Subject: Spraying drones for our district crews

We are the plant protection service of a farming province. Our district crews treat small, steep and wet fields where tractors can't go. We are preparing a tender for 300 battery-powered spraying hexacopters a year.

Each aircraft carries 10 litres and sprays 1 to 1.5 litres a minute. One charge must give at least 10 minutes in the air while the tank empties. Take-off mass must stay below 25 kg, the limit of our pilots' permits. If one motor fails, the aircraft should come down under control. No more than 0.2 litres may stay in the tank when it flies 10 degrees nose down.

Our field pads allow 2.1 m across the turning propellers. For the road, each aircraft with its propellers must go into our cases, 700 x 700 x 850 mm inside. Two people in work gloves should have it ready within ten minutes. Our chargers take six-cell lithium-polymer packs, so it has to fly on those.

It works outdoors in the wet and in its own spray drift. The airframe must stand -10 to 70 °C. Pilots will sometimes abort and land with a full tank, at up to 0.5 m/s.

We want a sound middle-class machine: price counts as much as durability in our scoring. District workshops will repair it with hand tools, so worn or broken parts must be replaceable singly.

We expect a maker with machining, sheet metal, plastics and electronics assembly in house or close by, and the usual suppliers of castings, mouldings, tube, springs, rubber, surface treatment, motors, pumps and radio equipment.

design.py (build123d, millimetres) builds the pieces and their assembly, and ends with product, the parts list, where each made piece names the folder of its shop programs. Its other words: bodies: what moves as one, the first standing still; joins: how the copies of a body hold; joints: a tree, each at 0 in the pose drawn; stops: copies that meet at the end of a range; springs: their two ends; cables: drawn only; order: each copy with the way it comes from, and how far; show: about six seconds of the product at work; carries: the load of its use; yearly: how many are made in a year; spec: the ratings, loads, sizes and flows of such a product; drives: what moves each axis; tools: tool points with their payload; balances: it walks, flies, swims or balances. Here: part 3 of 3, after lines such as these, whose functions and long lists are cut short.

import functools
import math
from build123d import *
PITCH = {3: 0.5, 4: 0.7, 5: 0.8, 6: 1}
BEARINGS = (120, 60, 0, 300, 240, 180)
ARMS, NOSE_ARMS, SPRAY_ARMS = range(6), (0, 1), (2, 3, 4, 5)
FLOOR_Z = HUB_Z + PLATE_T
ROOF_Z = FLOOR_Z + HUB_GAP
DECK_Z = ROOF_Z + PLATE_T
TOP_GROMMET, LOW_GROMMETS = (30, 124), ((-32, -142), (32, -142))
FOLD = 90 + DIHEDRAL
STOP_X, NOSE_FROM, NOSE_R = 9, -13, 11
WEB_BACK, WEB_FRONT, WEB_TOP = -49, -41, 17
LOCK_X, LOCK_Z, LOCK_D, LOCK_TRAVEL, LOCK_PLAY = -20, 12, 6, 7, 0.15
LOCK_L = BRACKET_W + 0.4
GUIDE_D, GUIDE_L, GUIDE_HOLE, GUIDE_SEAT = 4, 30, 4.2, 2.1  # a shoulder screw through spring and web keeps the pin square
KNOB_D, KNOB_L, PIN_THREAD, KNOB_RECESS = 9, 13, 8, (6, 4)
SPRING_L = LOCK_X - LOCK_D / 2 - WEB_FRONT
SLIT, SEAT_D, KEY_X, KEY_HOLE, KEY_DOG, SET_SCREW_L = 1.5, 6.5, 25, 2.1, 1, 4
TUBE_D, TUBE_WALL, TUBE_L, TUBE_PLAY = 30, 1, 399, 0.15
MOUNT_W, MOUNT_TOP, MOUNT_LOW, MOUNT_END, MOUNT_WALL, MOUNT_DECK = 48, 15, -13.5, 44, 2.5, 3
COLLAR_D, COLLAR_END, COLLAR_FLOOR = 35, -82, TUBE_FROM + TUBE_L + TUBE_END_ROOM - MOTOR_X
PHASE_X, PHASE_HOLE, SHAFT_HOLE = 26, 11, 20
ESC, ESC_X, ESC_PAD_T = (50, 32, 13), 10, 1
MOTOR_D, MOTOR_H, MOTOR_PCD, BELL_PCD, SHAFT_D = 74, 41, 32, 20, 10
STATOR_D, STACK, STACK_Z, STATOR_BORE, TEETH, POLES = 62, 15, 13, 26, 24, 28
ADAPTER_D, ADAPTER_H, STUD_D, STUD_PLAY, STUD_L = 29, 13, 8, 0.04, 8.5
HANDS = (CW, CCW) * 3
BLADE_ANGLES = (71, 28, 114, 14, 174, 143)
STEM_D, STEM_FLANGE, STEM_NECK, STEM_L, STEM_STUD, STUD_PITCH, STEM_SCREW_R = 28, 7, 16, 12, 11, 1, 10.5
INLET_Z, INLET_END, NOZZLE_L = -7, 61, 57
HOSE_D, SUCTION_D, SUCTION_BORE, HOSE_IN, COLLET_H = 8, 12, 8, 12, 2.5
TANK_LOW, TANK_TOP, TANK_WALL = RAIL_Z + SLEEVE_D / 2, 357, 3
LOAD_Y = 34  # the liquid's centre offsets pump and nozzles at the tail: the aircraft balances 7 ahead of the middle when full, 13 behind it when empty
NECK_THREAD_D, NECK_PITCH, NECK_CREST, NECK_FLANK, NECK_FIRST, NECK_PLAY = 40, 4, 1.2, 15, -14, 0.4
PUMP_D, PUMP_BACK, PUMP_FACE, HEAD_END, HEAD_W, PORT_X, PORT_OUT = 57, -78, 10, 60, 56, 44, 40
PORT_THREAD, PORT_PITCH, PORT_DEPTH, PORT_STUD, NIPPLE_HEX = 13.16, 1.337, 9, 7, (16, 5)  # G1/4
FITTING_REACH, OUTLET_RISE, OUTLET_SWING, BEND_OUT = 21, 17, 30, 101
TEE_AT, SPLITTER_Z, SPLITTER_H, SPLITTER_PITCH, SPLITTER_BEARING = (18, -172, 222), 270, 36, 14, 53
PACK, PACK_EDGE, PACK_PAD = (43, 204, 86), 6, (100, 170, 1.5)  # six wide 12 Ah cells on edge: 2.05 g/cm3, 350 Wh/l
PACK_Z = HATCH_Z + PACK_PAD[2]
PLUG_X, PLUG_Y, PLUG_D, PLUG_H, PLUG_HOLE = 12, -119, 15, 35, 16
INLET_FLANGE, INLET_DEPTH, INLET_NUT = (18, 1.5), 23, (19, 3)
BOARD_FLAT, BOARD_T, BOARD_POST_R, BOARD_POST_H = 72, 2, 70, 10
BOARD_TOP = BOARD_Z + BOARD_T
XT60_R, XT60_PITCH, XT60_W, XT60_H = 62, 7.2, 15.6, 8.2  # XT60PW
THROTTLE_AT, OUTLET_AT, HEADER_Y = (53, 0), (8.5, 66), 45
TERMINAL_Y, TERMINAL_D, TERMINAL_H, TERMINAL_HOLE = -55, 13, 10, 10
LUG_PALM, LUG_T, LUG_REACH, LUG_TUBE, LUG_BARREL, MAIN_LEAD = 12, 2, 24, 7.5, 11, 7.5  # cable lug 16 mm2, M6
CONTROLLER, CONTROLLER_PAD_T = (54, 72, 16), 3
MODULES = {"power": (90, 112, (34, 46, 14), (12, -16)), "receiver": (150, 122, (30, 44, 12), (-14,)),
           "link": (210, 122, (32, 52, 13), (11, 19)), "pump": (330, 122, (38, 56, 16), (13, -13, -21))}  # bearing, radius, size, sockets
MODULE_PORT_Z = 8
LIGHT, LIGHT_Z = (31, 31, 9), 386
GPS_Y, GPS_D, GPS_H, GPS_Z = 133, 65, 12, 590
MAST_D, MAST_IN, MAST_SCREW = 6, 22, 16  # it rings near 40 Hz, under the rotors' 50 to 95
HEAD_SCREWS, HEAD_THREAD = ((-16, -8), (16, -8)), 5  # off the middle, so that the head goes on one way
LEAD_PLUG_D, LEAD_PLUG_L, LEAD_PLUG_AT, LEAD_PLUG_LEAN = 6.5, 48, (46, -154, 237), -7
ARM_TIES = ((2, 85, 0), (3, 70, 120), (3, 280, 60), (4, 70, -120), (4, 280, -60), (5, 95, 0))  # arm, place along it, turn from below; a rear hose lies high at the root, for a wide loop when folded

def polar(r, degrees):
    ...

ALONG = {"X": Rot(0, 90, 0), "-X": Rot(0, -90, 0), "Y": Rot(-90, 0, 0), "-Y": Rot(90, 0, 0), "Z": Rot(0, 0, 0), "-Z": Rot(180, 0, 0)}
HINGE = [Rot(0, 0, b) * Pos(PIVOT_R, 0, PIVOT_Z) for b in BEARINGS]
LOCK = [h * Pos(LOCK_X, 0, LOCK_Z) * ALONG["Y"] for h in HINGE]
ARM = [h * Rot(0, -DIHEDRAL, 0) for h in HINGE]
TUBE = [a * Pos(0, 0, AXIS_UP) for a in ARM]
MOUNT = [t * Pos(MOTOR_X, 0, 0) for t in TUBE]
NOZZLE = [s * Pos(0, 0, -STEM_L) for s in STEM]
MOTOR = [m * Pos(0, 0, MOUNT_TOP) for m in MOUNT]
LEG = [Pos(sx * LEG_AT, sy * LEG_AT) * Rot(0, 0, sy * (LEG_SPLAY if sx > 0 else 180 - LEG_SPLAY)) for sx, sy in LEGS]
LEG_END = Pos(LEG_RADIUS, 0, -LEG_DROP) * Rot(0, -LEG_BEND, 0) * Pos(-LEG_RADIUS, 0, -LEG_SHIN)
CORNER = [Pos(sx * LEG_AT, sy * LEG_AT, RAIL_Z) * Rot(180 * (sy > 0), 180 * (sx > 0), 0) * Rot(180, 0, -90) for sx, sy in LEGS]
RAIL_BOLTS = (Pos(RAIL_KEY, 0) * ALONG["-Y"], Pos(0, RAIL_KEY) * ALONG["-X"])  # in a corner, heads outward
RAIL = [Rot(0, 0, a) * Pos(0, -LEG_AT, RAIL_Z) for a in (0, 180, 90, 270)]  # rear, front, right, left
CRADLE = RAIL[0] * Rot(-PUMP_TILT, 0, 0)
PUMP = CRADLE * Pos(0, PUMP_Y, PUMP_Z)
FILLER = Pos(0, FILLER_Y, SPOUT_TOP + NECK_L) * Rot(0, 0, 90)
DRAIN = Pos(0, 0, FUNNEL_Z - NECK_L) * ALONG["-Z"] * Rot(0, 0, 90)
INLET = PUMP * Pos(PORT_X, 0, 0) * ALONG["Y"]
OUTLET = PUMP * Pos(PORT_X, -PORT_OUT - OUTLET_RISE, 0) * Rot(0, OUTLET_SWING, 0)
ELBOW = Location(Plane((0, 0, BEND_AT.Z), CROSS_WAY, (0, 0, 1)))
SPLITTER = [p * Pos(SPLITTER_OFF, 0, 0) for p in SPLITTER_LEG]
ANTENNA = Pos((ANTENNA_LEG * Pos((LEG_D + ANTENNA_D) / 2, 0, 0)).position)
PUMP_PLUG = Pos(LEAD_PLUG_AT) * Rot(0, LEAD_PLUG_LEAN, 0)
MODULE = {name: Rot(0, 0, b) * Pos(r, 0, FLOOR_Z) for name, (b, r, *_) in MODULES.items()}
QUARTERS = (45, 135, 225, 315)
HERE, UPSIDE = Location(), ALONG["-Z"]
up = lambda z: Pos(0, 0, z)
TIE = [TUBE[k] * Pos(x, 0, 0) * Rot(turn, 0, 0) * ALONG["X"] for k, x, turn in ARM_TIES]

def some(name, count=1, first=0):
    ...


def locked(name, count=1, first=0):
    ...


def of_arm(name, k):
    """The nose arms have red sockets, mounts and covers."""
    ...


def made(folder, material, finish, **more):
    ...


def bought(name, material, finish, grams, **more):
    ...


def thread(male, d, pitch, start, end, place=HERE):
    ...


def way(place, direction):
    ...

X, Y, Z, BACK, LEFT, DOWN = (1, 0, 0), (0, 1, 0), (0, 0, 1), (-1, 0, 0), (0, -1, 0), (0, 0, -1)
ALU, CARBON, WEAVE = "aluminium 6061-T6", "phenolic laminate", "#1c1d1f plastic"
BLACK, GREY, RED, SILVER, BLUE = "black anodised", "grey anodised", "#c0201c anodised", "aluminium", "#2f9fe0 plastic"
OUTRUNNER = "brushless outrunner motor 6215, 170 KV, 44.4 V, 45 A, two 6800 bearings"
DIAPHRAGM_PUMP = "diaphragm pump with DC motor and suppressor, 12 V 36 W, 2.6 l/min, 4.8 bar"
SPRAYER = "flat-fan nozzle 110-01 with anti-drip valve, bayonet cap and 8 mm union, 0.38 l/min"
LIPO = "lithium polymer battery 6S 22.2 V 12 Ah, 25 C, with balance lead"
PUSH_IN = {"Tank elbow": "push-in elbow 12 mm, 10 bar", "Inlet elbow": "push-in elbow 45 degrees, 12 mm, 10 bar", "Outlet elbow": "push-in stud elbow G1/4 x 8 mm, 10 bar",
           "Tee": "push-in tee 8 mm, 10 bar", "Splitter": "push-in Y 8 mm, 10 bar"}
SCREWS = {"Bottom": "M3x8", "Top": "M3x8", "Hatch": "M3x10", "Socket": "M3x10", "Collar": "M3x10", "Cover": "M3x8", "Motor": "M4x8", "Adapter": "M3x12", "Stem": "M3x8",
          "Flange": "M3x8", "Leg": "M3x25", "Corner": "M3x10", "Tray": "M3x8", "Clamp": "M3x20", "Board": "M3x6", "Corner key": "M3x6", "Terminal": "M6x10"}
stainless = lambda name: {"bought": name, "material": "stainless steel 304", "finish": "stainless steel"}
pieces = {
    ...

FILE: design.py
    "Lock pin": made("lock_pin", "stainless steel 420", "stainless steel", threads=[thread(False, 3, PITCH[3], -GUIDE_SEAT, LOCK_D / 2, ALONG["X"]),
                     *(thread(True, 4, PITCH[4], LOCK_L / 2 + 2, LOCK_L / 2 + PIN_THREAD, end) for end in (HERE, UPSIDE))]),
    "Lock knob": made("lock_knob", ALU, RED, threads=[thread(False, 4, PITCH[4], 2, KNOB_L - KNOB_RECESS[1])]),
    "Lock spring": made("lock_spring", "stainless steel 304", "stainless steel"),
    "Red arm socket": made("arm_socket", ALU, RED),
    "Arm socket": made("arm_socket", ALU, SILVER),
    "Arm tube": made("arm_tube", ALU, "#2b2c2f anodised"),
    "Red motor mount": made("motor_mount", ALU, RED),
    "Motor mount": made("motor_mount", ALU, GREY),
    "Red mount cover": made("mount_cover", "aluminium 5052-H32", RED),
    "Mount cover": made("mount_cover", "aluminium 5052-H32", GREY),
    "Propeller adapter": made("propeller_adapter", ALU, SILVER),
    "Propeller adapter CCW": made("propeller_adapter_ccw", ALU, SILVER),
    "Propeller clamp": made("propeller_clamp", ALU, SILVER),
    "Nozzle stem": made("nozzle_stem", ALU, BLACK, threads=[thread(True, STUD_D, STUD_PITCH, -STEM_L - 2, -STEM_L - STEM_STUD)]),
    "Leg socket": made("leg_socket", ALU, BLACK),
    "Leg": made("leg", ALU, BLACK),
    "Rail corner": made("rail_corner", ALU, BLACK),
    "Tank rail": made("tank_rail", ALU, BLACK),
    "Rail sleeve": made("rail_sleeve", "rubber EPDM", "black rubber"),
    "Tank": made("tank", "HDPE", "#f0c808 plastic"),
    "Tank pad": made("tank_pad", "foam", "black foam"),
    "Cap gasket": made("cap_gasket", "rubber EPDM", "black rubber"),
    "Filler cap": made("filler_cap", "PP", "white plastic"),
    "Outlet cap": made("outlet_cap", "PP", "black plastic"),
    "Pump tray": made("pump_tray", CARBON, WEAVE),
    "Tray clamp": made("tray_clamp", ALU, BLACK),
    "Wiring board": made("wiring_board", "FR4", "black plastic"),
    "Controller pad": made("controller_pad", "foam", "grey foam"),
    "Battery pad": made("battery_pad", "rubber EPDM", "black rubber"),
    "Mast base": made("mast_base", ALU, BLACK),
    "Mast": made("mast", "aluminium 7075-T6", BLACK),
    "GPS seat": made("gps_seat", ALU, BLACK),
    **{f"{name} screw, thread lock": stainless(f"ISO4762 {size}") for name, size in SCREWS.items()},
    "Propeller screw, thread lock": stainless("ISO7380 M4x16"),
    "Mast screw, thread lock": stainless("ISO4026 M3x4"),
    **{f"{name} key screw, thread lock": bought("set screw M3 x 4 with dog point, ISO 4028", "stainless steel 304", "stainless steel", 0.15, threads=[thread(True, 3, PITCH[3], 0, KEY_DOG - SET_SCREW_L)])
       for name in ("Tube", "Collar")},
    "GPS screw, nylon patch": stainless("ISO4762 M3x6"),  # liquid thread lock would crack the head's shell
    "Rail screw": stainless("ISO4762 M3x25"),
    "Pump screw": stainless("ISO4762 M4x20"),
    "Base screw": stainless("ISO4762 M3x10"),
    **{f"{name} nut": stainless(f"ISO10511 M{d}") for name, d in (("Base", 3), ("Rail", 3), ("Pump", 4), ("Pivot", 5))},
    "Drive dowel": stainless("ISO2338 3x16"),
    "Pivot screw": bought("shoulder screw 6 x 30, M5, ISO 7379, 12.9, zinc flake ISO 10683", "alloy steel 12.9", "zinc flake steel", 10.4, threads=[thread(True, 5, PITCH[5], 0, -9.5)]),
    "Lock guide screw, thread lock": bought("shoulder screw 4 x 30, M3 x 4", "stainless steel 303", "stainless steel", 4, threads=[thread(True, 3, PITCH[3], 0, -4)]),
    "Pivot bush": bought("flanged plain bush 6 x 8 x 4, flange 12, bronze lined with PTFE", "bronze", "bronze", 1.2),
    "Propeller CW": bought("carbon propeller 24 x 8.5 inch, clockwise, balanced", "carbon fibre laminate", "#26272a plastic", 80),
    "Propeller CCW": bought("carbon propeller 24 x 8.5 inch, anticlockwise, balanced", "carbon fibre laminate", "#26272a plastic", 80),
    "Thermal pad": bought("adhesive thermal pad 50 x 32 x 1", "silicone", "grey rubber", 3),
    "Speed controller": bought("brushless speed controller (ESC) 80 A, 6S to 14S, 80 V transistors, potted", "aluminium and epoxy", "black plastic", 60),
    "Motor base": bought(OUTRUNNER, "aluminium 7075", BLACK, 54, threads=[thread(False, 4, PITCH[4], 0, 7, Pos(*polar(MOTOR_PCD / 2, a))) for a in QUARTERS]),
    "Motor stator": bought(OUTRUNNER, "copper on silicon steel, varnished", "copper", 160),
    "Motor bearing outer ring": bought(OUTRUNNER, "stainless steel", "steel", 3.5),
    "Motor bearing inner ring": bought(OUTRUNNER, "stainless steel", "steel", 2),
    "Motor shaft": bought(OUTRUNNER, "stainless steel", "steel", 24),
    "Motor circlip": bought(OUTRUNNER, "stainless steel", "steel", 0.4),
    "Motor bell": bought(OUTRUNNER, "aluminium and steel", BLACK, 84, threads=[thread(False, 3, PITCH[3], MOTOR_H, MOTOR_H - 7, Pos(*polar(BELL_PCD / 2, a))) for a in QUARTERS]),
    "Motor magnets": bought(OUTRUNNER, "neodymium", "nickel", 48),
    "Nozzle body": bought(SPRAYER, "glass-filled nylon", "black plastic", 42, threads=[thread(False, STUD_D, STUD_PITCH, -2, -STEM_STUD - 1)]),
    "Nozzle union": bought(SPRAYER, "brass", "brass", 13),
    "Nozzle collet": bought(SPRAYER, "pom", BLUE, 0.3),
    "Nozzle cap": bought(SPRAYER, "pom", BLUE, 12),
    "Nozzle tip": bought(SPRAYER, "pom", "#56708c plastic", 3),
    **{f"{name} cable tie": bought("cable tie 3.6 x 200, UV-stabilised nylon, 180 N", "pa66", "black plastic", 0.7, flexible=True) for name in ("Arm", "Splitter", "Antenna", "Mast")},
    "Foot cap": bought("rubber ferrule for 18 mm tube", "rubber EPDM", "black rubber", 3.5),
    "Tank breather": bought("plug-in tank vent with float valve, for a 12 mm hole", "rubber EPDM", "black rubber", 3.2),
    "Strainer": bought("strainer thimble 28 mm, 50 mesh", "stainless steel 316", "stainless steel", 3),
    "Pump motor": bought(DIAPHRAGM_PUMP, "steel", "black paint", 270),
    "Pump rotor": bought(DIAPHRAGM_PUMP, "copper on silicon steel", "copper", 170),
    "Pump diaphragm": bought(DIAPHRAGM_PUMP, "santoprene on nylon", "black rubber", 14),
    "Pump head": bought(DIAPHRAGM_PUMP, "glass-filled nylon", "#e6e3d2 plastic", 115, threads=[thread(False, PORT_THREAD, PORT_PITCH, PORT_OUT, PORT_OUT - PORT_DEPTH, Pos(PORT_X, 0, 0) * ALONG[s]) for s in ("Y", "-Y")]),
    "Pressure switch": bought(DIAPHRAGM_PUMP, "nylon", "black plastic", 22),
    "Pump foot": bought(DIAPHRAGM_PUMP, "rubber EPDM", "black rubber", 1.7),
    "Tank elbow": bought(PUSH_IN["Tank elbow"], "pom", "black plastic", 14),
    "Inlet elbow": bought(PUSH_IN["Inlet elbow"], "pom", "black plastic", 14),
    "Outlet elbow": bought(PUSH_IN["Outlet elbow"], "pom", "black plastic", 11, threads=[thread(True, PORT_THREAD, PORT_PITCH, OUTLET_RISE, OUTLET_RISE + PORT_STUD, ALONG["Y"])]),
    "Inlet nipple": bought("barbed hose nipple G1/4 x 8 mm, with thread sealant", "pom", "white plastic", 3, threads=[thread(True, PORT_THREAD, PORT_PITCH, PORT_OUT, PORT_OUT - PORT_STUD)]),
    "Hose tee": bought(PUSH_IN["Tee"], "pom", "black plastic", 12),
    "Hose splitter": bought(PUSH_IN["Splitter"], "pom", "black plastic", 13),
    **{f"{name} collet": bought(unit, "pom", "#2a6fc9 plastic", 0.4) for name, unit in PUSH_IN.items()},
    **{f"{name} hose": bought("polyurethane hose 12 x 8", "TPU", "clear", grams, tube=SUCTION_D) for name, grams in (("Tank", 3), ("Cross", 4.5), ("Inlet", 5))},
    "Delivery hose": bought("polyurethane hose 8 x 5", "TPU", "clear", 5, tube=HOSE_D),
    "Hose clip": bought("ear clip for 12 mm hose", "stainless steel 304", "stainless steel", 1.5),
    "Board post": bought("hexagon standoff M3 x 10, female-female, 5.5 across flats, brass", "brass", "brass", 1.76, threads=[thread(False, 3, PITCH[3], z, BOARD_POST_H / 2) for z in (0, BOARD_POST_H)]),
    "Power terminal": bought("solder-in power terminal M6, 250 A", "brass", "tin", 10, threads=[thread(False, 6, PITCH[6], TERMINAL_H, 0)]),
    "Cable lug": bought("bare ring terminal 16 mm2, M6", "copper, tinned", "tin", 4.9),
    "XT60 socket": bought("XT60PW-F board socket, 60 A", "nylon and brass", "#e8b020 plastic", 4),
    "XT60 plug": bought("XT60 cable plug, 60 A", "nylon and brass", "#e8b020 plastic", 4),
    "Flight controller": bought("agricultural flight controller with gyros, accelerometers and barometer, 5 V 4 W", "aluminium case", BLACK, 87),
    "Power module": bought("power module, 80 V in, 5 V 3 A out, with voltage sensing", "aluminium case", BLACK, 41),
    "Receiver": bought("radio receiver 2.4 GHz, S.BUS, 5 V 0.5 W", "ABS", "black plastic", 16),
    "Data link": bought("telemetry radio 915 MHz, 5 V 1 W", "ABS", "black plastic", 28),
    "Pump driver": bought("flow control unit, 80 V in, 0 to 12 V 5 A out", "aluminium case", BLACK, 58),
    "Status light": bought("status LED module 5 V 1 W", "PC", "white plastic", 13),
    "Pump lead plug": bought("sealed two-pole in-line connector, 24 V 6 A", "TPU on brass", "black plastic", 3),
    "Grommet": bought("rubber grommet for a 12 mm hole, 12 x 8, 2 mm panel", "rubber EPDM", "black rubber", 0.8),
    "Red battery socket": bought("AS250 panel socket, red, shrouded 8 mm anti-spark pin, 250 A", "nylon and brass", "#e03226 plastic", 15, threads=[thread(True, PLUG_HOLE, 1, 0, -10)]),
    "Battery socket": bought("AS250 panel socket, black, sunk 8 mm sleeve, 250 A", "nylon and brass", "black plastic", 15, threads=[thread(True, PLUG_HOLE, 1, 0, -10)]),
    "Socket nut": bought("panel nut M16 x 1, nylon", "nylon", "black plastic", 0.4, threads=[thread(False, PLUG_HOLE, 1, 0, INLET_NUT[1])]),
    "Red plug": bought("AS250 anti-spark plug, red, sunk 8 mm sleeve, 250 A", "nylon and brass", "#e03226 plastic", 14),
    "Black plug": bought("AS250 plug, black, shrouded 8 mm pin, 250 A", "nylon and brass", "black plastic", 14),
    "Battery pack": bought(LIPO, "lithium polymer cells", "#77797b plastic", 1548),
    "Balance plug": bought(LIPO, "nylon", "white plastic", 2),
    "Battery strap": bought("rubber-coated hook-and-loop strap 22 x 500 with buckle", "fabric", "black fabric", 12, flexible=True),
    "GPS head": bought("GPS and compass module 5 V 0.5 W, with two M3 brass inserts", "ASA", "white plastic", 42, threads=[thread(False, 3, PITCH[3], 0, HEAD_THREAD, Pos(*p)) for p in HEAD_SCREWS]),
    "Antenna": bought("whip antenna 915 MHz", "TPU on brass", "black plastic", 14),
}

propeller_of = lambda k: f"Propeller {'CCW' if k % 2 else 'CW'}-{k // 2 + 1}"
adapter_of = lambda k: f"Propeller adapter{' CCW' if k % 2 else ''}-{k // 2 + 1}"
stator_of = lambda k: [f"Motor base-{k + 1}", f"Motor stator-{k + 1}", *some("Motor bearing outer ring", 2, 2 * k)]
bell_of = lambda k: [*(f"Motor {n}-{k + 1}" for n in ("bell", "magnets", "shaft", "circlip")), *some("Motor bearing inner ring", 2, 2 * k)]
nozzle_of = lambda k: [f"Nozzle {n}-{k - 1}" for n in ("body", "union", "collet", "cap", "tip")]
ties_of = lambda k: [f"Arm cable tie-{n + 1}" for n, tie in enumerate(ARM_TIES) if tie[0] == k]
PUMP_PARTS = ["Pump motor-1", "Pump rotor-1", "Pump diaphragm-1", "Pump head-1", "Pressure switch-1", *some("Pump foot", 4)]

bodies, joints, stops, springs, drives = {"frame": ["Bottom plate-1"], "pump rotor": ["Pump rotor-1"], "filler cap": ["Filler cap-1", "Cap gasket-1"]}, [], [], [], []
joins = [
    *([f"Foot cap-{n}", f"Leg-{n}", "press"] for n in range(1, 5)),
    *([f"Rail corner-{n}", f"Leg-{n}", "clamp"] for n in range(1, 5)),
    *([f"Rail sleeve-{n + 1}", f"Tank rail-{n // 2 + 1}", "press"] for n in range(4)),
    *([clamp, "Tank rail-1", "clamp"] for clamp in some("Tray clamp", 2)),
    *([copy, "Bottom plate-1", "glue"] for copy in (*some("Tank pad", 2), "Power module-1", "Receiver-1", "Data link-1", "Pump driver-1")),
    ["Controller pad-1", "Wiring board-1", "glue"], ["Flight controller-1", "Controller pad-1", "glue"], ["Status light-1", "Rear wall-1", "glue"],
    ["Battery pad-1", "Battery plate-1", "glue"],
    ["Cap gasket-1", "Filler cap-1", "press"], ["Cap gasket-2", "Outlet cap-1", "press"], ["Strainer-1", "Cap gasket-2", "press"], ["Tank breather-1", "Tank-1", "snap"],
    *([terminal, "Wiring board-1", "solder"] for terminal in some("Power terminal", 2)),
    ["Grommet-1", "Top plate-1", "snap"], *([grommet, "Bottom plate-1", "snap"] for grommet in some("Grommet", 2, 1)),
    ["Red plug-1", "Red battery socket-1", "press"], ["Black plug-1", "Battery socket-1", "press"], ["Hose clip-1", "Tank hose-1", "crimp"], ["Hose clip-2", "Inlet hose-1", "crimp"],
    *([f"{hose} hose-1", f"{end}-1", "press"] for hose, *ends in (("Tank", "Outlet cap", "Tank elbow"), ("Cross", "Tank elbow", "Inlet elbow"), ("Inlet", "Inlet elbow", "Inlet nipple"),
                                                                   ("Delivery", "Outlet elbow", "Hose tee")) for end in ends),
    *([strap, held, "tie"] for strap in some("Battery strap", 2) for held in (*some("Battery pack", 2), "Battery plate-1")),
    *([tie, held, "tie"] for tie in some("Antenna cable tie", 2) for held in ("Antenna-1", "Leg-3")),
    *([tie, "Mast-1", "tie"] for tie in some("Mast cable tie", 2)),
    *([f"Splitter cable tie-{n}", held, "tie"] for n in (1, 2) for held in (f"Hose splitter-{n}", f"Leg-{5 - n}")),
]

for k in ARMS:
    n, arm, rotor, lock = k + 1, f"arm {k + 1}", f"rotor {k + 1}", f"lock {k + 1}"
    bodies[arm] = [*(of_arm(name, k) for name in ("Arm socket", "Motor mount", "Mount cover")), f"Arm tube-{n}", f"Thermal pad-{n}", f"Speed controller-{n}", *some("Pivot bush", 2, 2 * k),
                   *(c for name in ("Socket", "Tube key", "Collar", "Collar key") for c in locked(name, 2, 2 * k)), *locked("Cover", 4, 4 * k), *locked("Motor", 4, 4 * k), *stator_of(k), *ties_of(k)]
    if k in SPRAY_ARMS:
        bodies[arm] += [f"Nozzle stem-{k - 1}", *locked("Stem", 2, 2 * k - 4), *nozzle_of(k)]
    bodies[rotor] = [*bell_of(k), adapter_of(k), *locked("Adapter", 4, 4 * k), *some("Drive dowel", 2, 2 * k), propeller_of(k), f"Propeller clamp-{n}", *locked("Propeller", 2, 2 * k)]
    bodies[lock] = [f"Lock pin-{n}", *some("Lock knob", 2, 2 * k), *locked("Lock guide", 1, k)]
    joins += [[of_arm("Arm socket", k), f"Arm tube-{n}", "clamp"], [of_arm("Motor mount", k), f"Arm tube-{n}", "clamp"],
              *([bush, of_arm("Arm socket", k), "press"] for bush in some("Pivot bush", 2, 2 * k)),
              *([dowel, adapter_of(k), "press"] for dowel in some("Drive dowel", 2, 2 * k)),
              *([tie, f"Arm tube-{n}", "tie"] for tie in ties_of(k)),
              [f"Thermal pad-{n}", of_arm("Mount cover", k), "glue"], [f"Speed controller-{n}", f"Thermal pad-{n}", "glue"],
              [f"XT60 socket-{n}", "Wiring board-1", "solder"], [f"XT60 plug-{n}", f"XT60 socket-{n}", "press"]]
    joints += [{"name": lock, "type": "slide", "on": "frame", "moves": lock, "at": LOCK[k].position, "axis": way(HINGE[k], BACK), "range": [0, LOCK_TRAVEL]},
               {"name": f"fold {n}", "type": "hinge", "on": "frame", "moves": arm, "at": HINGE[k].position, "axis": way(HINGE[k], Y), "range": [0, FOLD],
                "after": {lock: LOCK_TRAVEL, rotor: -BLADE_ANGLES[k]}, "holds_by": [f"Lock pin-{n}", of_arm("Arm socket", k)], "lifted": True},
               {"name": rotor, "type": "hinge", "on": arm, "moves": rotor, "at": MOTOR[k].position, "axis": way(MOTOR[k], Z)}]
    stops += [*({"joint": f"fold {n}", "at": end, "between": [of_arm("Arm socket", k), f"Hinge bracket-{n}"]} for end in (0, FOLD)),
              *({"joint": lock, "at": end, "between": [f"Lock pin-{n}", stop]} for end, stop in ((0, of_arm("Arm socket", k)), (LOCK_TRAVEL, f"Hinge bracket-{n}")))]
    springs += [{"copy": f"Lock spring-{n}", "from": ["frame", (HINGE[k] * Pos(WEB_FRONT, 0, LOCK_Z)).position], "to": [lock, (HINGE[k] * Pos(WEB_FRONT + SPRING_L, 0, LOCK_Z)).position]}]
    drives += [{"joint": rotor, "by": [f"Motor stator-{n}", f"Motor magnets-{n}"], "rated": 1.2, "peak": 2.4, "speed": 5700 * 6}]
joints += [{"name": "pump", "type": "hinge", "on": "frame", "moves": "pump rotor", "at": PUMP.position, "axis": X},
           {"name": "filler cap", "type": "screw", "on": "frame", "moves": "filler cap", "at": FILLER.position, "axis": Z, "pitch": NECK_PITCH, "range": [0, 4 * 360],
            "comes_out": True, "holds_by": ["Cap gasket-1", "Tank-1"]}]
drives += [{"joint": "pump", "by": ["Pump motor-1", "Pump rotor-1"], "rated": 0.08, "peak": 0.25, "speed": 3000 * 6}]


def via(point, direction, place=HERE, body="frame"):
    return [body, [round(v, 2) for v in (place * Pos(*point)).position], way(place, direction)]


def lead(d, colour, *through):
    return {"d": d, "finish": f"{colour} plastic", "through": list(through)}


def hose(*through):
    return {"d": HOSE_D, "finish": "#e4e6dc plastic", "through": list(through)}


# Rails:
#   44.4 V; in hover 71 A with a full tank and 31 A empty, 210 A at full thrust, 228 A while all six motors give their peak torque at top speed:
#   two 6S packs in series (300 A), 6 AWG silicone leads, AS250 plugs (250 A), lugs on the wiring board's M6 terminals (250 A).
#   This rail has no fuse or cut-off, which would drop the aircraft: the power module reports its voltage, and the flight controller comes home when it is low.
#   Its surge diode stands off the 50.4 V of full packs, and holds a motor's 38 A of braking current to 75 V.
#   5 V, 3 A: power module, on a fused XT30 outlet; it feeds the flight controller, and through it receiver, data link, GPS and status light.
#   0 to 12 V, 5 A: pump driver, on the other fused XT30 outlet; its two-core lead runs down the tank, through a plug, to the pressure switch and the pump motor.
# Each rotor: XT60 socket, two 14 AWG silicone wires in braided sleeving (12 A in hover, 38 A peak) and a throttle lead through hinge and tube
# to its 80 A speed controller, three phase wires to the stator.
# The throttle lines gather on the board and reach the flight controller by one lead. There are no brakes or encoders.
# Stop: the radio disarms the motors, and pulling the AS250 plugs cuts every rail.
PACK_TOP, PLUG_TOP, PORT_Z = PACK_Z + PACK[2], DECK_Z + INLET_FLANGE[1] + PLUG_H, BOARD_TOP + CONTROLLER_PAD_T + 8.5
PORT_Y, FEED_Z, ARCH = CONTROLLER[1] / 2 - 1.5, BOARD_TOP + TERMINAL_H + LUG_TUBE / 2, 3 * MAIN_LEAD
module_port = lambda name, n, direction=X: via((1.5 - MODULES[name][2][0] / 2, MODULES[name][3][n], MODULE_PORT_Z), direction, MODULE[name])
cables = [
    *(lead(MAIN_LEAD, colour, via((x, PLUG_Y + 2 * ARCH, PACK_TOP), (0, -1, 0.7)), via((x, PLUG_Y + ARCH, PACK_TOP + 9), LEFT), via((s * PLUG_X, PLUG_Y, PACK_TOP + 9 - ARCH), DOWN),
           via((s * PLUG_X, PLUG_Y, PLUG_TOP), DOWN)) for s, x, colour in ((-1, -21, "red"), (1, 10, "black"))),
    lead(MAIN_LEAD, "red", via((11 - ARCH, -62, PACK_TOP), Z), via((11 - ARCH, -62, PACK_TOP + 7), Z), via((11, -62, PACK_TOP + 7 + ARCH), X),
         via((11 + ARCH, -62, PACK_TOP + 7), DOWN), via((11 + ARCH, -62, PACK_TOP), DOWN)),  # series link
    lead(3, "white", via((-32, -PACK[1] / 2, 484), LEFT), via((-22, -109, 482), (1, 0, -0.2)), via((-11, -106, 469), (0, 0.2, -1))),  # balance leads
    lead(3, "white", via((32, -PACK[1] / 2, 480), LEFT), via((48, -113, 455), (0.3, 0, -1)), via((52, -95, 428), Y), via((PACK[0] + 3.5, -78, 445), Z)),
    *(lead(MAIN_LEAD, colour, via((s * PLUG_X, PLUG_Y + PLUG_HOLE / 2, FEED_Z), Y), via((s * PLUG_X, TERMINAL_Y - LUG_REACH, FEED_Z), Y)) for s, colour in ((-1, "red"), (1, "black"))),
    lead(3, "red", via((-OUTLET_AT[0], OUTLET_AT[1], BOARD_TOP), Z), via((-22, 66, 399), (-1, 0.6, 0)), via((-30, 78, 384), (0.3, 0.5, -1)), module_port("power", 0)),
    lead(3, "red", via((*OUTLET_AT, BOARD_TOP), Z), via((30, 54, 401), (1, -0.4, 0)), via((62, 0, 400), LEFT), via((78, -28, 386), (1, -0.8, -0.8)), module_port("pump", 0)),
    lead(3, "black", module_port("power", 1, BACK), via((17, 81, 380), (0, -1, 1)), via((18, 62, 387.5), LEFT), via((16.5, PORT_Y, PORT_Z), LEFT)),
    lead(1.2, "white", via((0, HEADER_Y, BOARD_TOP), Z), via((5.5, PORT_Y, PORT_Z), LEFT)),  # throttle ribbon
    lead(2, "white", via((-16.5, PORT_Y, PORT_Z), Y), via((-45, 52, 394), (-1, 0.3, 0)), module_port("receiver", 0)),
    lead(2, "white", via((-16.5, -PORT_Y, PORT_Z), LEFT), via((-23, -41, 388.5), BACK), via((-50, -50, 391), (-1, -0.5, -0.1)), module_port("link", 0)),
    lead(2, "white", via((16.5, -PORT_Y, PORT_Z), LEFT), via((23, -41, 388.5), X), via((50, -50, 391), (1, -0.5, -0.1)), module_port("pump", 1)),
    lead(2.5, "black", via((-5.5, -PORT_Y, PORT_Z), LEFT), via((0, -55, 396), (0, -1, 0.4)), via((-14, -88, 399), (-1, -1, 0)), via((-30, -116, 393), LEFT), via((-30, -150, 388), LEFT), via((-30, -163, 387), LEFT), via((-LIGHT[0] / 2 - 6, -170.5, LIGHT_Z), X)),  # status light
    lead(3, "black", via((-5.5, PORT_Y, PORT_Z), Y), via((10, 75, 396), (0.5, 1, 0)), via((TOP_GROMMET[0], TOP_GROMMET[1] - 13, 390), Y), via((*TOP_GROMMET, ROOF_Z), Z), via((28, 125, 425), (-0.3, 0.1, 1)),
         *(via((MAST_D / 2 + 1.7, GPS_Y, z), Z) for z in (470, 550)), via((14, GPS_Y + 4, 576), (0.6, 0.4, 1)), via((22, GPS_Y + 12, GPS_Z), (0.4, 0.4, 1))),  # GPS and compass
    lead(2, "black", module_port("link", 1, BACK), via((-55, -85, 374), (0.6, -1, 0)), via((-36, -125, 384), (0.2, -1, 0)), via((*LOW_GROMMETS[0], FLOOR_Z), DOWN),
         via((-45, -149, 345), (-0.6, -0.35, -1)), via((-56, -151.5, 328), (-0.6, 0, -1)), via((-82, -151, 258), (-0.25, 0, -1)), via((-92, -140, 228), (-0.3, 0.8, -1)), via((0, 0, 0), (-0.2, 0.5, -1), ANTENNA)),  # antenna
    lead(3, "black", module_port("pump", 2, BACK), via((55, -85, 374), (-0.6, -1, 0)), via((36, -125, 384), (-0.2, -1, 0)), via((*LOW_GROMMETS[1], FLOOR_Z), DOWN),
         via((32, -149.5, 345), (0, -0.4, -1)), via((33, -152, 325), DOWN), *(via((0, 0, z), DOWN, PUMP_PLUG) for z in (LEAD_PLUG_L, 0)),
         via((62, -152, 219), (1, 0, -0.8)), via((HEAD_END + 12, 0, 19), DOWN, PUMP)),  # pump
    lead(3, "black", via((HEAD_END + 12, 13, 14), Y, PUMP), via((55, 34, 18), BACK, PUMP), via((-70, 33, 10), BACK, PUMP), via((PUMP_BACK - 15, 22, 11), LEFT, PUMP), via((PUMP_BACK, 10, 13), X, PUMP)),
]
for k in ARMS:
    arm = f"arm {k + 1}"
    route = lambda y, z: [via((-48, y, 21 + z), X, HINGE[k]), via((-16, y, 20.5 + z), (1, 0, -0.1), HINGE[k]), via((STOP_X + 1.5, y, 12 + z), (1, 0, -0.25), ARM[k], arm), via((60, y, z), X, TUBE[k], arm),
                          via((COLLAR_FLOOR, y, z), X, MOUNT[k], arm), via((ESC_X - ESC[0] / 2, 2 * y, z - 5.5), X, MOUNT[k], arm)]
    spoke = Rot(0, 0, BEARINGS[k]) * up(BOARD_TOP)
    bow = lambda s, z, rise: [via((x, s * y, z + n * rise), (1, s * slope, rise / 9), spoke) for n, (x, y, slope) in enumerate(((102, 13, 3), (116, 23, 0), (130, 12.5, -3)))]  # 19 of slack; folding takes 13
    for s, colour in ((1, "red"), (-1, "black")):
        cables += [lead(4, colour, via((XT60_R + 26, s * XT60_PITCH / 2, XT60_H / 2), X, spoke), *bow(s, 7, 5.5), *route(s * 2.1, 0))]
    cables += [lead(2, "white", via((*THROTTLE_AT, 0), Z, spoke), via((74, 0, 24), X, spoke), *bow(-1, 24, 0), *route(0, 3.2))]
    for y, s, z in ((-2.7, -1, 2), (0, 1, 5), (2.7, 1, 2)):  # the phase wires' loops let the cover down with the speed controller
        loop = (((ESC_X + ESC[0] / 2 - 2 * z, s * (15 - z), MOUNT_LOW + ESC_PAD_T + ESC[2]), (-1, s * 0.2, z / 12)), ((4, y + s * 16, z), BACK), ((-4, y + s * 8, z), (0, -s, 0)), ((4, y, z), X),
                ((PHASE_X - 9, y, z), X), ((PHASE_X, y, z + 9), Z), ((PHASE_X, y, MOUNT_TOP + STACK_Z - 3), Z))
        cables += [lead(2.6, "black", *(via(point, direction, MOUNT[k], arm) for point, direction in loop))]
for s, splitter, side_arm, rear_arm in ((1, SPLITTER[0], 2, 3), (-1, SPLITTER[1], 5, 4)):
    outlet = lambda side: via((0, side * s * SPLITTER_PITCH / 2, SPLITTER_H), Z, splitter)
    tied = lambda k: [via(((TUBE_D + HOSE_D + 0.4) / 2, 0, 0), Z, place, f"arm {k + 1}") for place, tie in zip(TIE, ARM_TIES) if tie[0] == k]
    nozzle = lambda k: via((-INLET_END, 0, INLET_Z), X, NOZZLE[k], f"arm {k + 1}")
    cables += [hose(via((s * FITTING_REACH, 0, 0), (s, 0, 0), Pos(TEE_AT)), via((s * 68, -168, 223), (s, 0.2, 0)), via((s * 112, -143, 236), (s * 0.7, 0.7, 0.6)), via((0, 0, 0), Z, splitter)),
               hose(outlet(1), via((s * 143, -102, 343), (s * 0.5, 1, 0.35)), via((s * 185, -26, 348), (s * 0.7, 1, 0)), via((40, 0, -31), X, TUBE[side_arm], f"arm {side_arm + 1}"), *tied(side_arm),
                    via((235, 0, -39), X, TUBE[side_arm], f"arm {side_arm + 1}"), nozzle(side_arm)),
               hose(outlet(-1), via((s * 125, -141, 368), (s * 0.2, -0.45, 0.85)), via((30, s * 28, 10), (1, -s * 0.35, 0.1), TUBE[rear_arm], f"arm {rear_arm + 1}"),
                    tied(rear_arm)[0], via((175, s * 21, -5), (1, 0, -0.12), TUBE[rear_arm], f"arm {rear_arm + 1}"), tied(rear_arm)[1], nozzle(rear_arm))]


def put(copies, direction=None, travel=30, place=HERE):
    step = {"put": [copies] if isinstance(copies, str) else copies}
    return {**step, "from": way(place, direction), "travel": travel} if direction else step


def screwed_on(cap, neck):
    return {**put(cap, Z, 5 * NECK_PITCH, neck), "lead": NECK_PITCH, "at": neck.position}


def laid(copies, how):
    return [{"put": [copy], "in_place": how} for copy in copies]


def arm_steps(k):
    n, at = k + 1, ARM[k]
    lid = [put(of_arm("Mount cover", k)), put(f"Thermal pad-{n}", Z, 10, at), put(f"Speed controller-{n}", Z, 20, at)]
    if k in SPRAY_ARMS:
        lid += [put(f"Nozzle stem-{k - 1}", DOWN, 20, at), put(locked("Stem", 2, 2 * k - 4), Z, 30, at)]
    return [put(of_arm("Motor mount", k)), put(stator_of(k) + bell_of(k), Z, 20, at), put(locked("Motor", 4, 4 * k), DOWN, 45, at),
            {"group": f"cover {n}", "steps": lid}, put(f"@cover {n}", DOWN, 30, at), put(locked("Cover", 4, 4 * k), DOWN, 35, at),
            put(f"Arm tube-{n}", BACK, 45, at), *(put(locked("Collar key", 1, 2 * k + m), side, 10, at) for m, side in enumerate((Z, DOWN))), put(locked("Collar", 2, 2 * k), DOWN, 30, at),
            put(of_arm("Arm socket", k), BACK, 50, at),
            *(put([f"Pivot bush-{2 * k + m + 1}", *locked("Tube key", 1, 2 * k + m)], side, 20, at) for m, side in enumerate((Y, LEFT))), put(locked("Socket", 2, 2 * k), Y, 30, at),
            {"group": f"adapter {n}", "steps": [put(adapter_of(k)), put(some("Drive dowel", 2, 2 * k), Z, 20, at)]},
            put(f"@adapter {n}", Z, 20, at), put(locked("Adapter", 4, 4 * k), Z, 35, at),
            *([put(nozzle_of(k), DOWN, 20, at)] if k in SPRAY_ARMS else [])]


def rail_steps(rail, left, right):
    clamps = [put(some("Tray clamp", 2), BACK, 100)] if rail == 1 else []
    return [put(f"Tank rail-{rail}"), *clamps, put(f"Rail sleeve-{2 * rail - 1}", BACK, 40, RAIL[rail - 1]), put(f"Rail sleeve-{2 * rail}", X, 40, RAIL[rail - 1]),
            put(f"Rail corner-{left}", BACK), put(f"Rail corner-{right}", X)]


# Wires are drawn in as each arm is built, and plugged while the hub is open. The main leads are soldered to their sockets on the bench,
# and their lugs are screwed down through the hatch. The hoses go on before their ties, and the ear clips are crimped once the tank is in
# The hatch is shut once the GPS lead is plugged in. Its straps are threaded on the bench, and lie open until the packs are in.
order = [
    put("Bottom plate-1"), put("Grommet-2", Z), put("Grommet-3", Z), put(some("Leg socket", 4), DOWN), put(locked("Flange", 12), Z),
    put(some("Hinge bracket", 6) + some("Standoff", 10) + some("Board post", 4), Z, 20), put(locked("Bottom", 46) + locked("Board", 4), DOWN, 45),
    *(step for k in ARMS for step in (put(f"Lock spring-{k + 1}", X, 55, HINGE[k]), put(f"Lock pin-{k + 1}", DOWN, 50, LOCK[k]),
                                      put(f"Lock knob-{2 * k + 1}", Z, 20, LOCK[k]), put(f"Lock knob-{2 * k + 2}", DOWN, 20, LOCK[k]), put(locked("Lock guide", 1, k), BACK, 50, HINGE[k]))),
    {"group": "board", "steps": [put("Wiring board-1"), put(some("XT60 socket", 6) + some("Power terminal", 2), Z), put("Controller pad-1", Z), put("Flight controller-1", Z)]},
    put("@board", Z, 60), put(locked("Board", 4, 4), Z, 50), put(["Power module-1", "Receiver-1", "Data link-1", "Pump driver-1"], Z, 60),
    *(step for k in ARMS for step in ({"group": f"arm {k + 1}", "steps": arm_steps(k)}, put(f"@arm {k + 1}", X, 50, HINGE[k]),
                                      put(f"Pivot screw-{k + 1}", Y, 50, HINGE[k]), put(f"Pivot nut-{k + 1}", LEFT, 20, HINGE[k]), put(f"XT60 plug-{k + 1}", X, 12, HINGE[k]))),
    put([*some("Hub wall", 5), "Rear wall-1"], Z, 60), put(some("Cable lug", 2), Z),
    {"group": "deck", "steps": [put("Top plate-1"), put(["Grommet-1", "Red battery socket-1", "Battery socket-1", "Mast base-1"], Z), put(some("Base screw", 4), Z, 50),
                                put(some("Socket nut", 2) + some("Base nut", 4), DOWN)]},
    put("@deck", Z, 40), put(locked("Top", 42) + locked("Terminal", 2), Z, 50), put("Status light-1", LEFT), put(some("Tank pad", 2), DOWN, 40),
    {"group": "undercarriage", "steps": [
        *rail_steps(1, 3, 4), put(some("Tank rail", 2, 2), Y), {"group": "front rail", "steps": rail_steps(2, 2, 1)}, put("@front rail", Y),
        *(put(f"Rail {name}-{n}", side, 30, at) for n, at in enumerate((p * bolt for p in CORNER for bolt in RAIL_BOLTS), 1) for name, side in (("screw", Z), ("nut", DOWN))),
        put("Pump tray-1", DOWN, 30, CRADLE), put(locked("Tray", 2) + locked("Clamp", 2), DOWN, 30, CRADLE),
        put(PUMP_PARTS, DOWN, 40, CRADLE), put(some("Pump nut", 4)[::2], Y, 30, CRADLE), put(some("Pump nut", 4)[1::2], LEFT, 30, CRADLE), put(some("Pump screw", 4), Z, 40, CRADLE),
        put(["Outlet elbow-1", "Outlet elbow collet-1"], LEFT, 20, CRADLE),
        put(some("Leg", 4), DOWN, 170), *(put(locked(name, 1, n), side, 20, corner) for n, corner in enumerate(CORNER) for name, side in (("Corner key", LEFT), ("Corner", Y))),
        *(put(f"Foot cap-{n + 1}", DOWN, 30, leg * LEG_END) for n, leg in enumerate(LEG)),
        put("Inlet nipple-1", Z, 20, INLET), put("Inlet hose-1", Z, 20, INLET), put("Hose clip-2", Z, 50, INLET),
        put(["Inlet elbow-1", *some("Inlet elbow collet", 2)], Z, 20, INLET), put("Cross hose-1", BACK, 20, ELBOW),
        put(["Tank elbow-1", *some("Tank elbow collet", 2)], BACK, 20, ELBOW), put("Tank hose-1", Z), put("Hose clip-1", Z),
        {"group": "tank", "steps": [
            put("Tank-1"), put("Tank breather-1", Z), {"group": "outlet cap", "steps": [put("Outlet cap-1"), put("Cap gasket-2", Z), put("Strainer-1", Z)]}, screwed_on("@outlet cap", DRAIN),
            {"group": "filler cap", "steps": [put("Filler cap-1"), put("Cap gasket-1", DOWN)]}, screwed_on("@filler cap", FILLER)]},
        put("@tank", Z, 220)]},
    put("@undercarriage", DOWN, 50), *(put(locked("Leg", 1, n), X, 40, leg) for n, leg in enumerate(LEG)),
    put("Pump lead plug-1", LEFT, 10), put("Delivery hose-1", Z, 16, OUTLET), put(["Hose tee-1", *some("Tee collet", 3)], LEFT),
    put(some("Hose splitter", 2) + some("Splitter collet", 6), LEFT, 60), put("Antenna-1", DOWN, 60),
    *laid(some("Splitter cable tie", 2) + some("Antenna cable tie", 2) + some("Arm cable tie", len(ARM_TIES)), "tied"),
    put("Mast-1", Z), put("GPS seat-1", Z), put(locked("Mast", 2), Y), put("GPS head-1", Z), put(some("GPS screw, nylon patch", 2), DOWN), *laid(some("Mast cable tie", 2), "tied"),
    {"group": "hatch", "steps": [put("Battery plate-1"), put("Battery pad-1", Z), *laid(some("Battery strap", 2), "threaded")]}, put("@hatch", Z), put(locked("Hatch", 4), Z),
    *(put([f"Battery pack-{n}", f"Balance plug-{n}"], Z, 90) for n in (1, 2)), put("Black plug-1", Z), put("Red plug-1", Z),
    *(put(copies, Z, 30, ARM[k]) for k in ARMS for copies in (propeller_of(k), f"Propeller clamp-{k + 1}", locked("Propeller", 2, 2 * k))),
]

every = lambda joint, value: {f"{joint} {k + 1}": value for k in ARMS}
spun = lambda turns: {f"rotor {k + 1}": 360 * turns * HANDS[k] for k in ARMS}

product = {
    "name": "Agricultural spraying hexacopter drone, 10 litres",
    "yearly": 300,
    "pieces": pieces,
    "bodies": bodies,
    "joins": joins,
    "joints": joints,
    "stops": stops,
    "springs": springs,
    "drives": drives,
    "tools": [{"on": "Tank-1", "at": [0, LOAD_Y, TANK_LOW], "payload_kg": 10}],
    "carries": [{"on": ["Tank-1"], "newtons": 100}],
    "balances": True,
    "cables": cables,
    "order": order,
    "show": [{"move": every("lock", LOCK_TRAVEL), "seconds": 0.3}, {"move": every("fold", 30), "seconds": 0.9}, {"move": every("fold", 0), "seconds": 0.9}, {"move": every("lock", 0), "seconds": 0.3},
             {"move": spun(1), "light": True, "seconds": 1}, {"move": {**spun(7), "pump": 1800}, "seconds": 3, "steady": True}],
    "spec": {"grams": 13700, "volts": 44.4, "watts": 2450, "run_hours": 0.18, "use": "outdoor, wet", "celsius": [-10, 70], "rpm": 4000,  # 10.6 kg net and two packs, tank empty; watts as the mean while it empties
             "loads": [{"on": "Motor mount-1", "newtons": 80, "way": Z, "at": MOTOR[2].position}],
             "flows": [{"of": "water", "bar": 0, "in": (FILLER * up(-5)).position, "out": (INLET * up(PORT_OUT)).position, "bore": 4},
                       {"of": "water", "bar": 4.8, "in": OUTLET.position, "out": TEE_AT, "bore": 4}]},
}
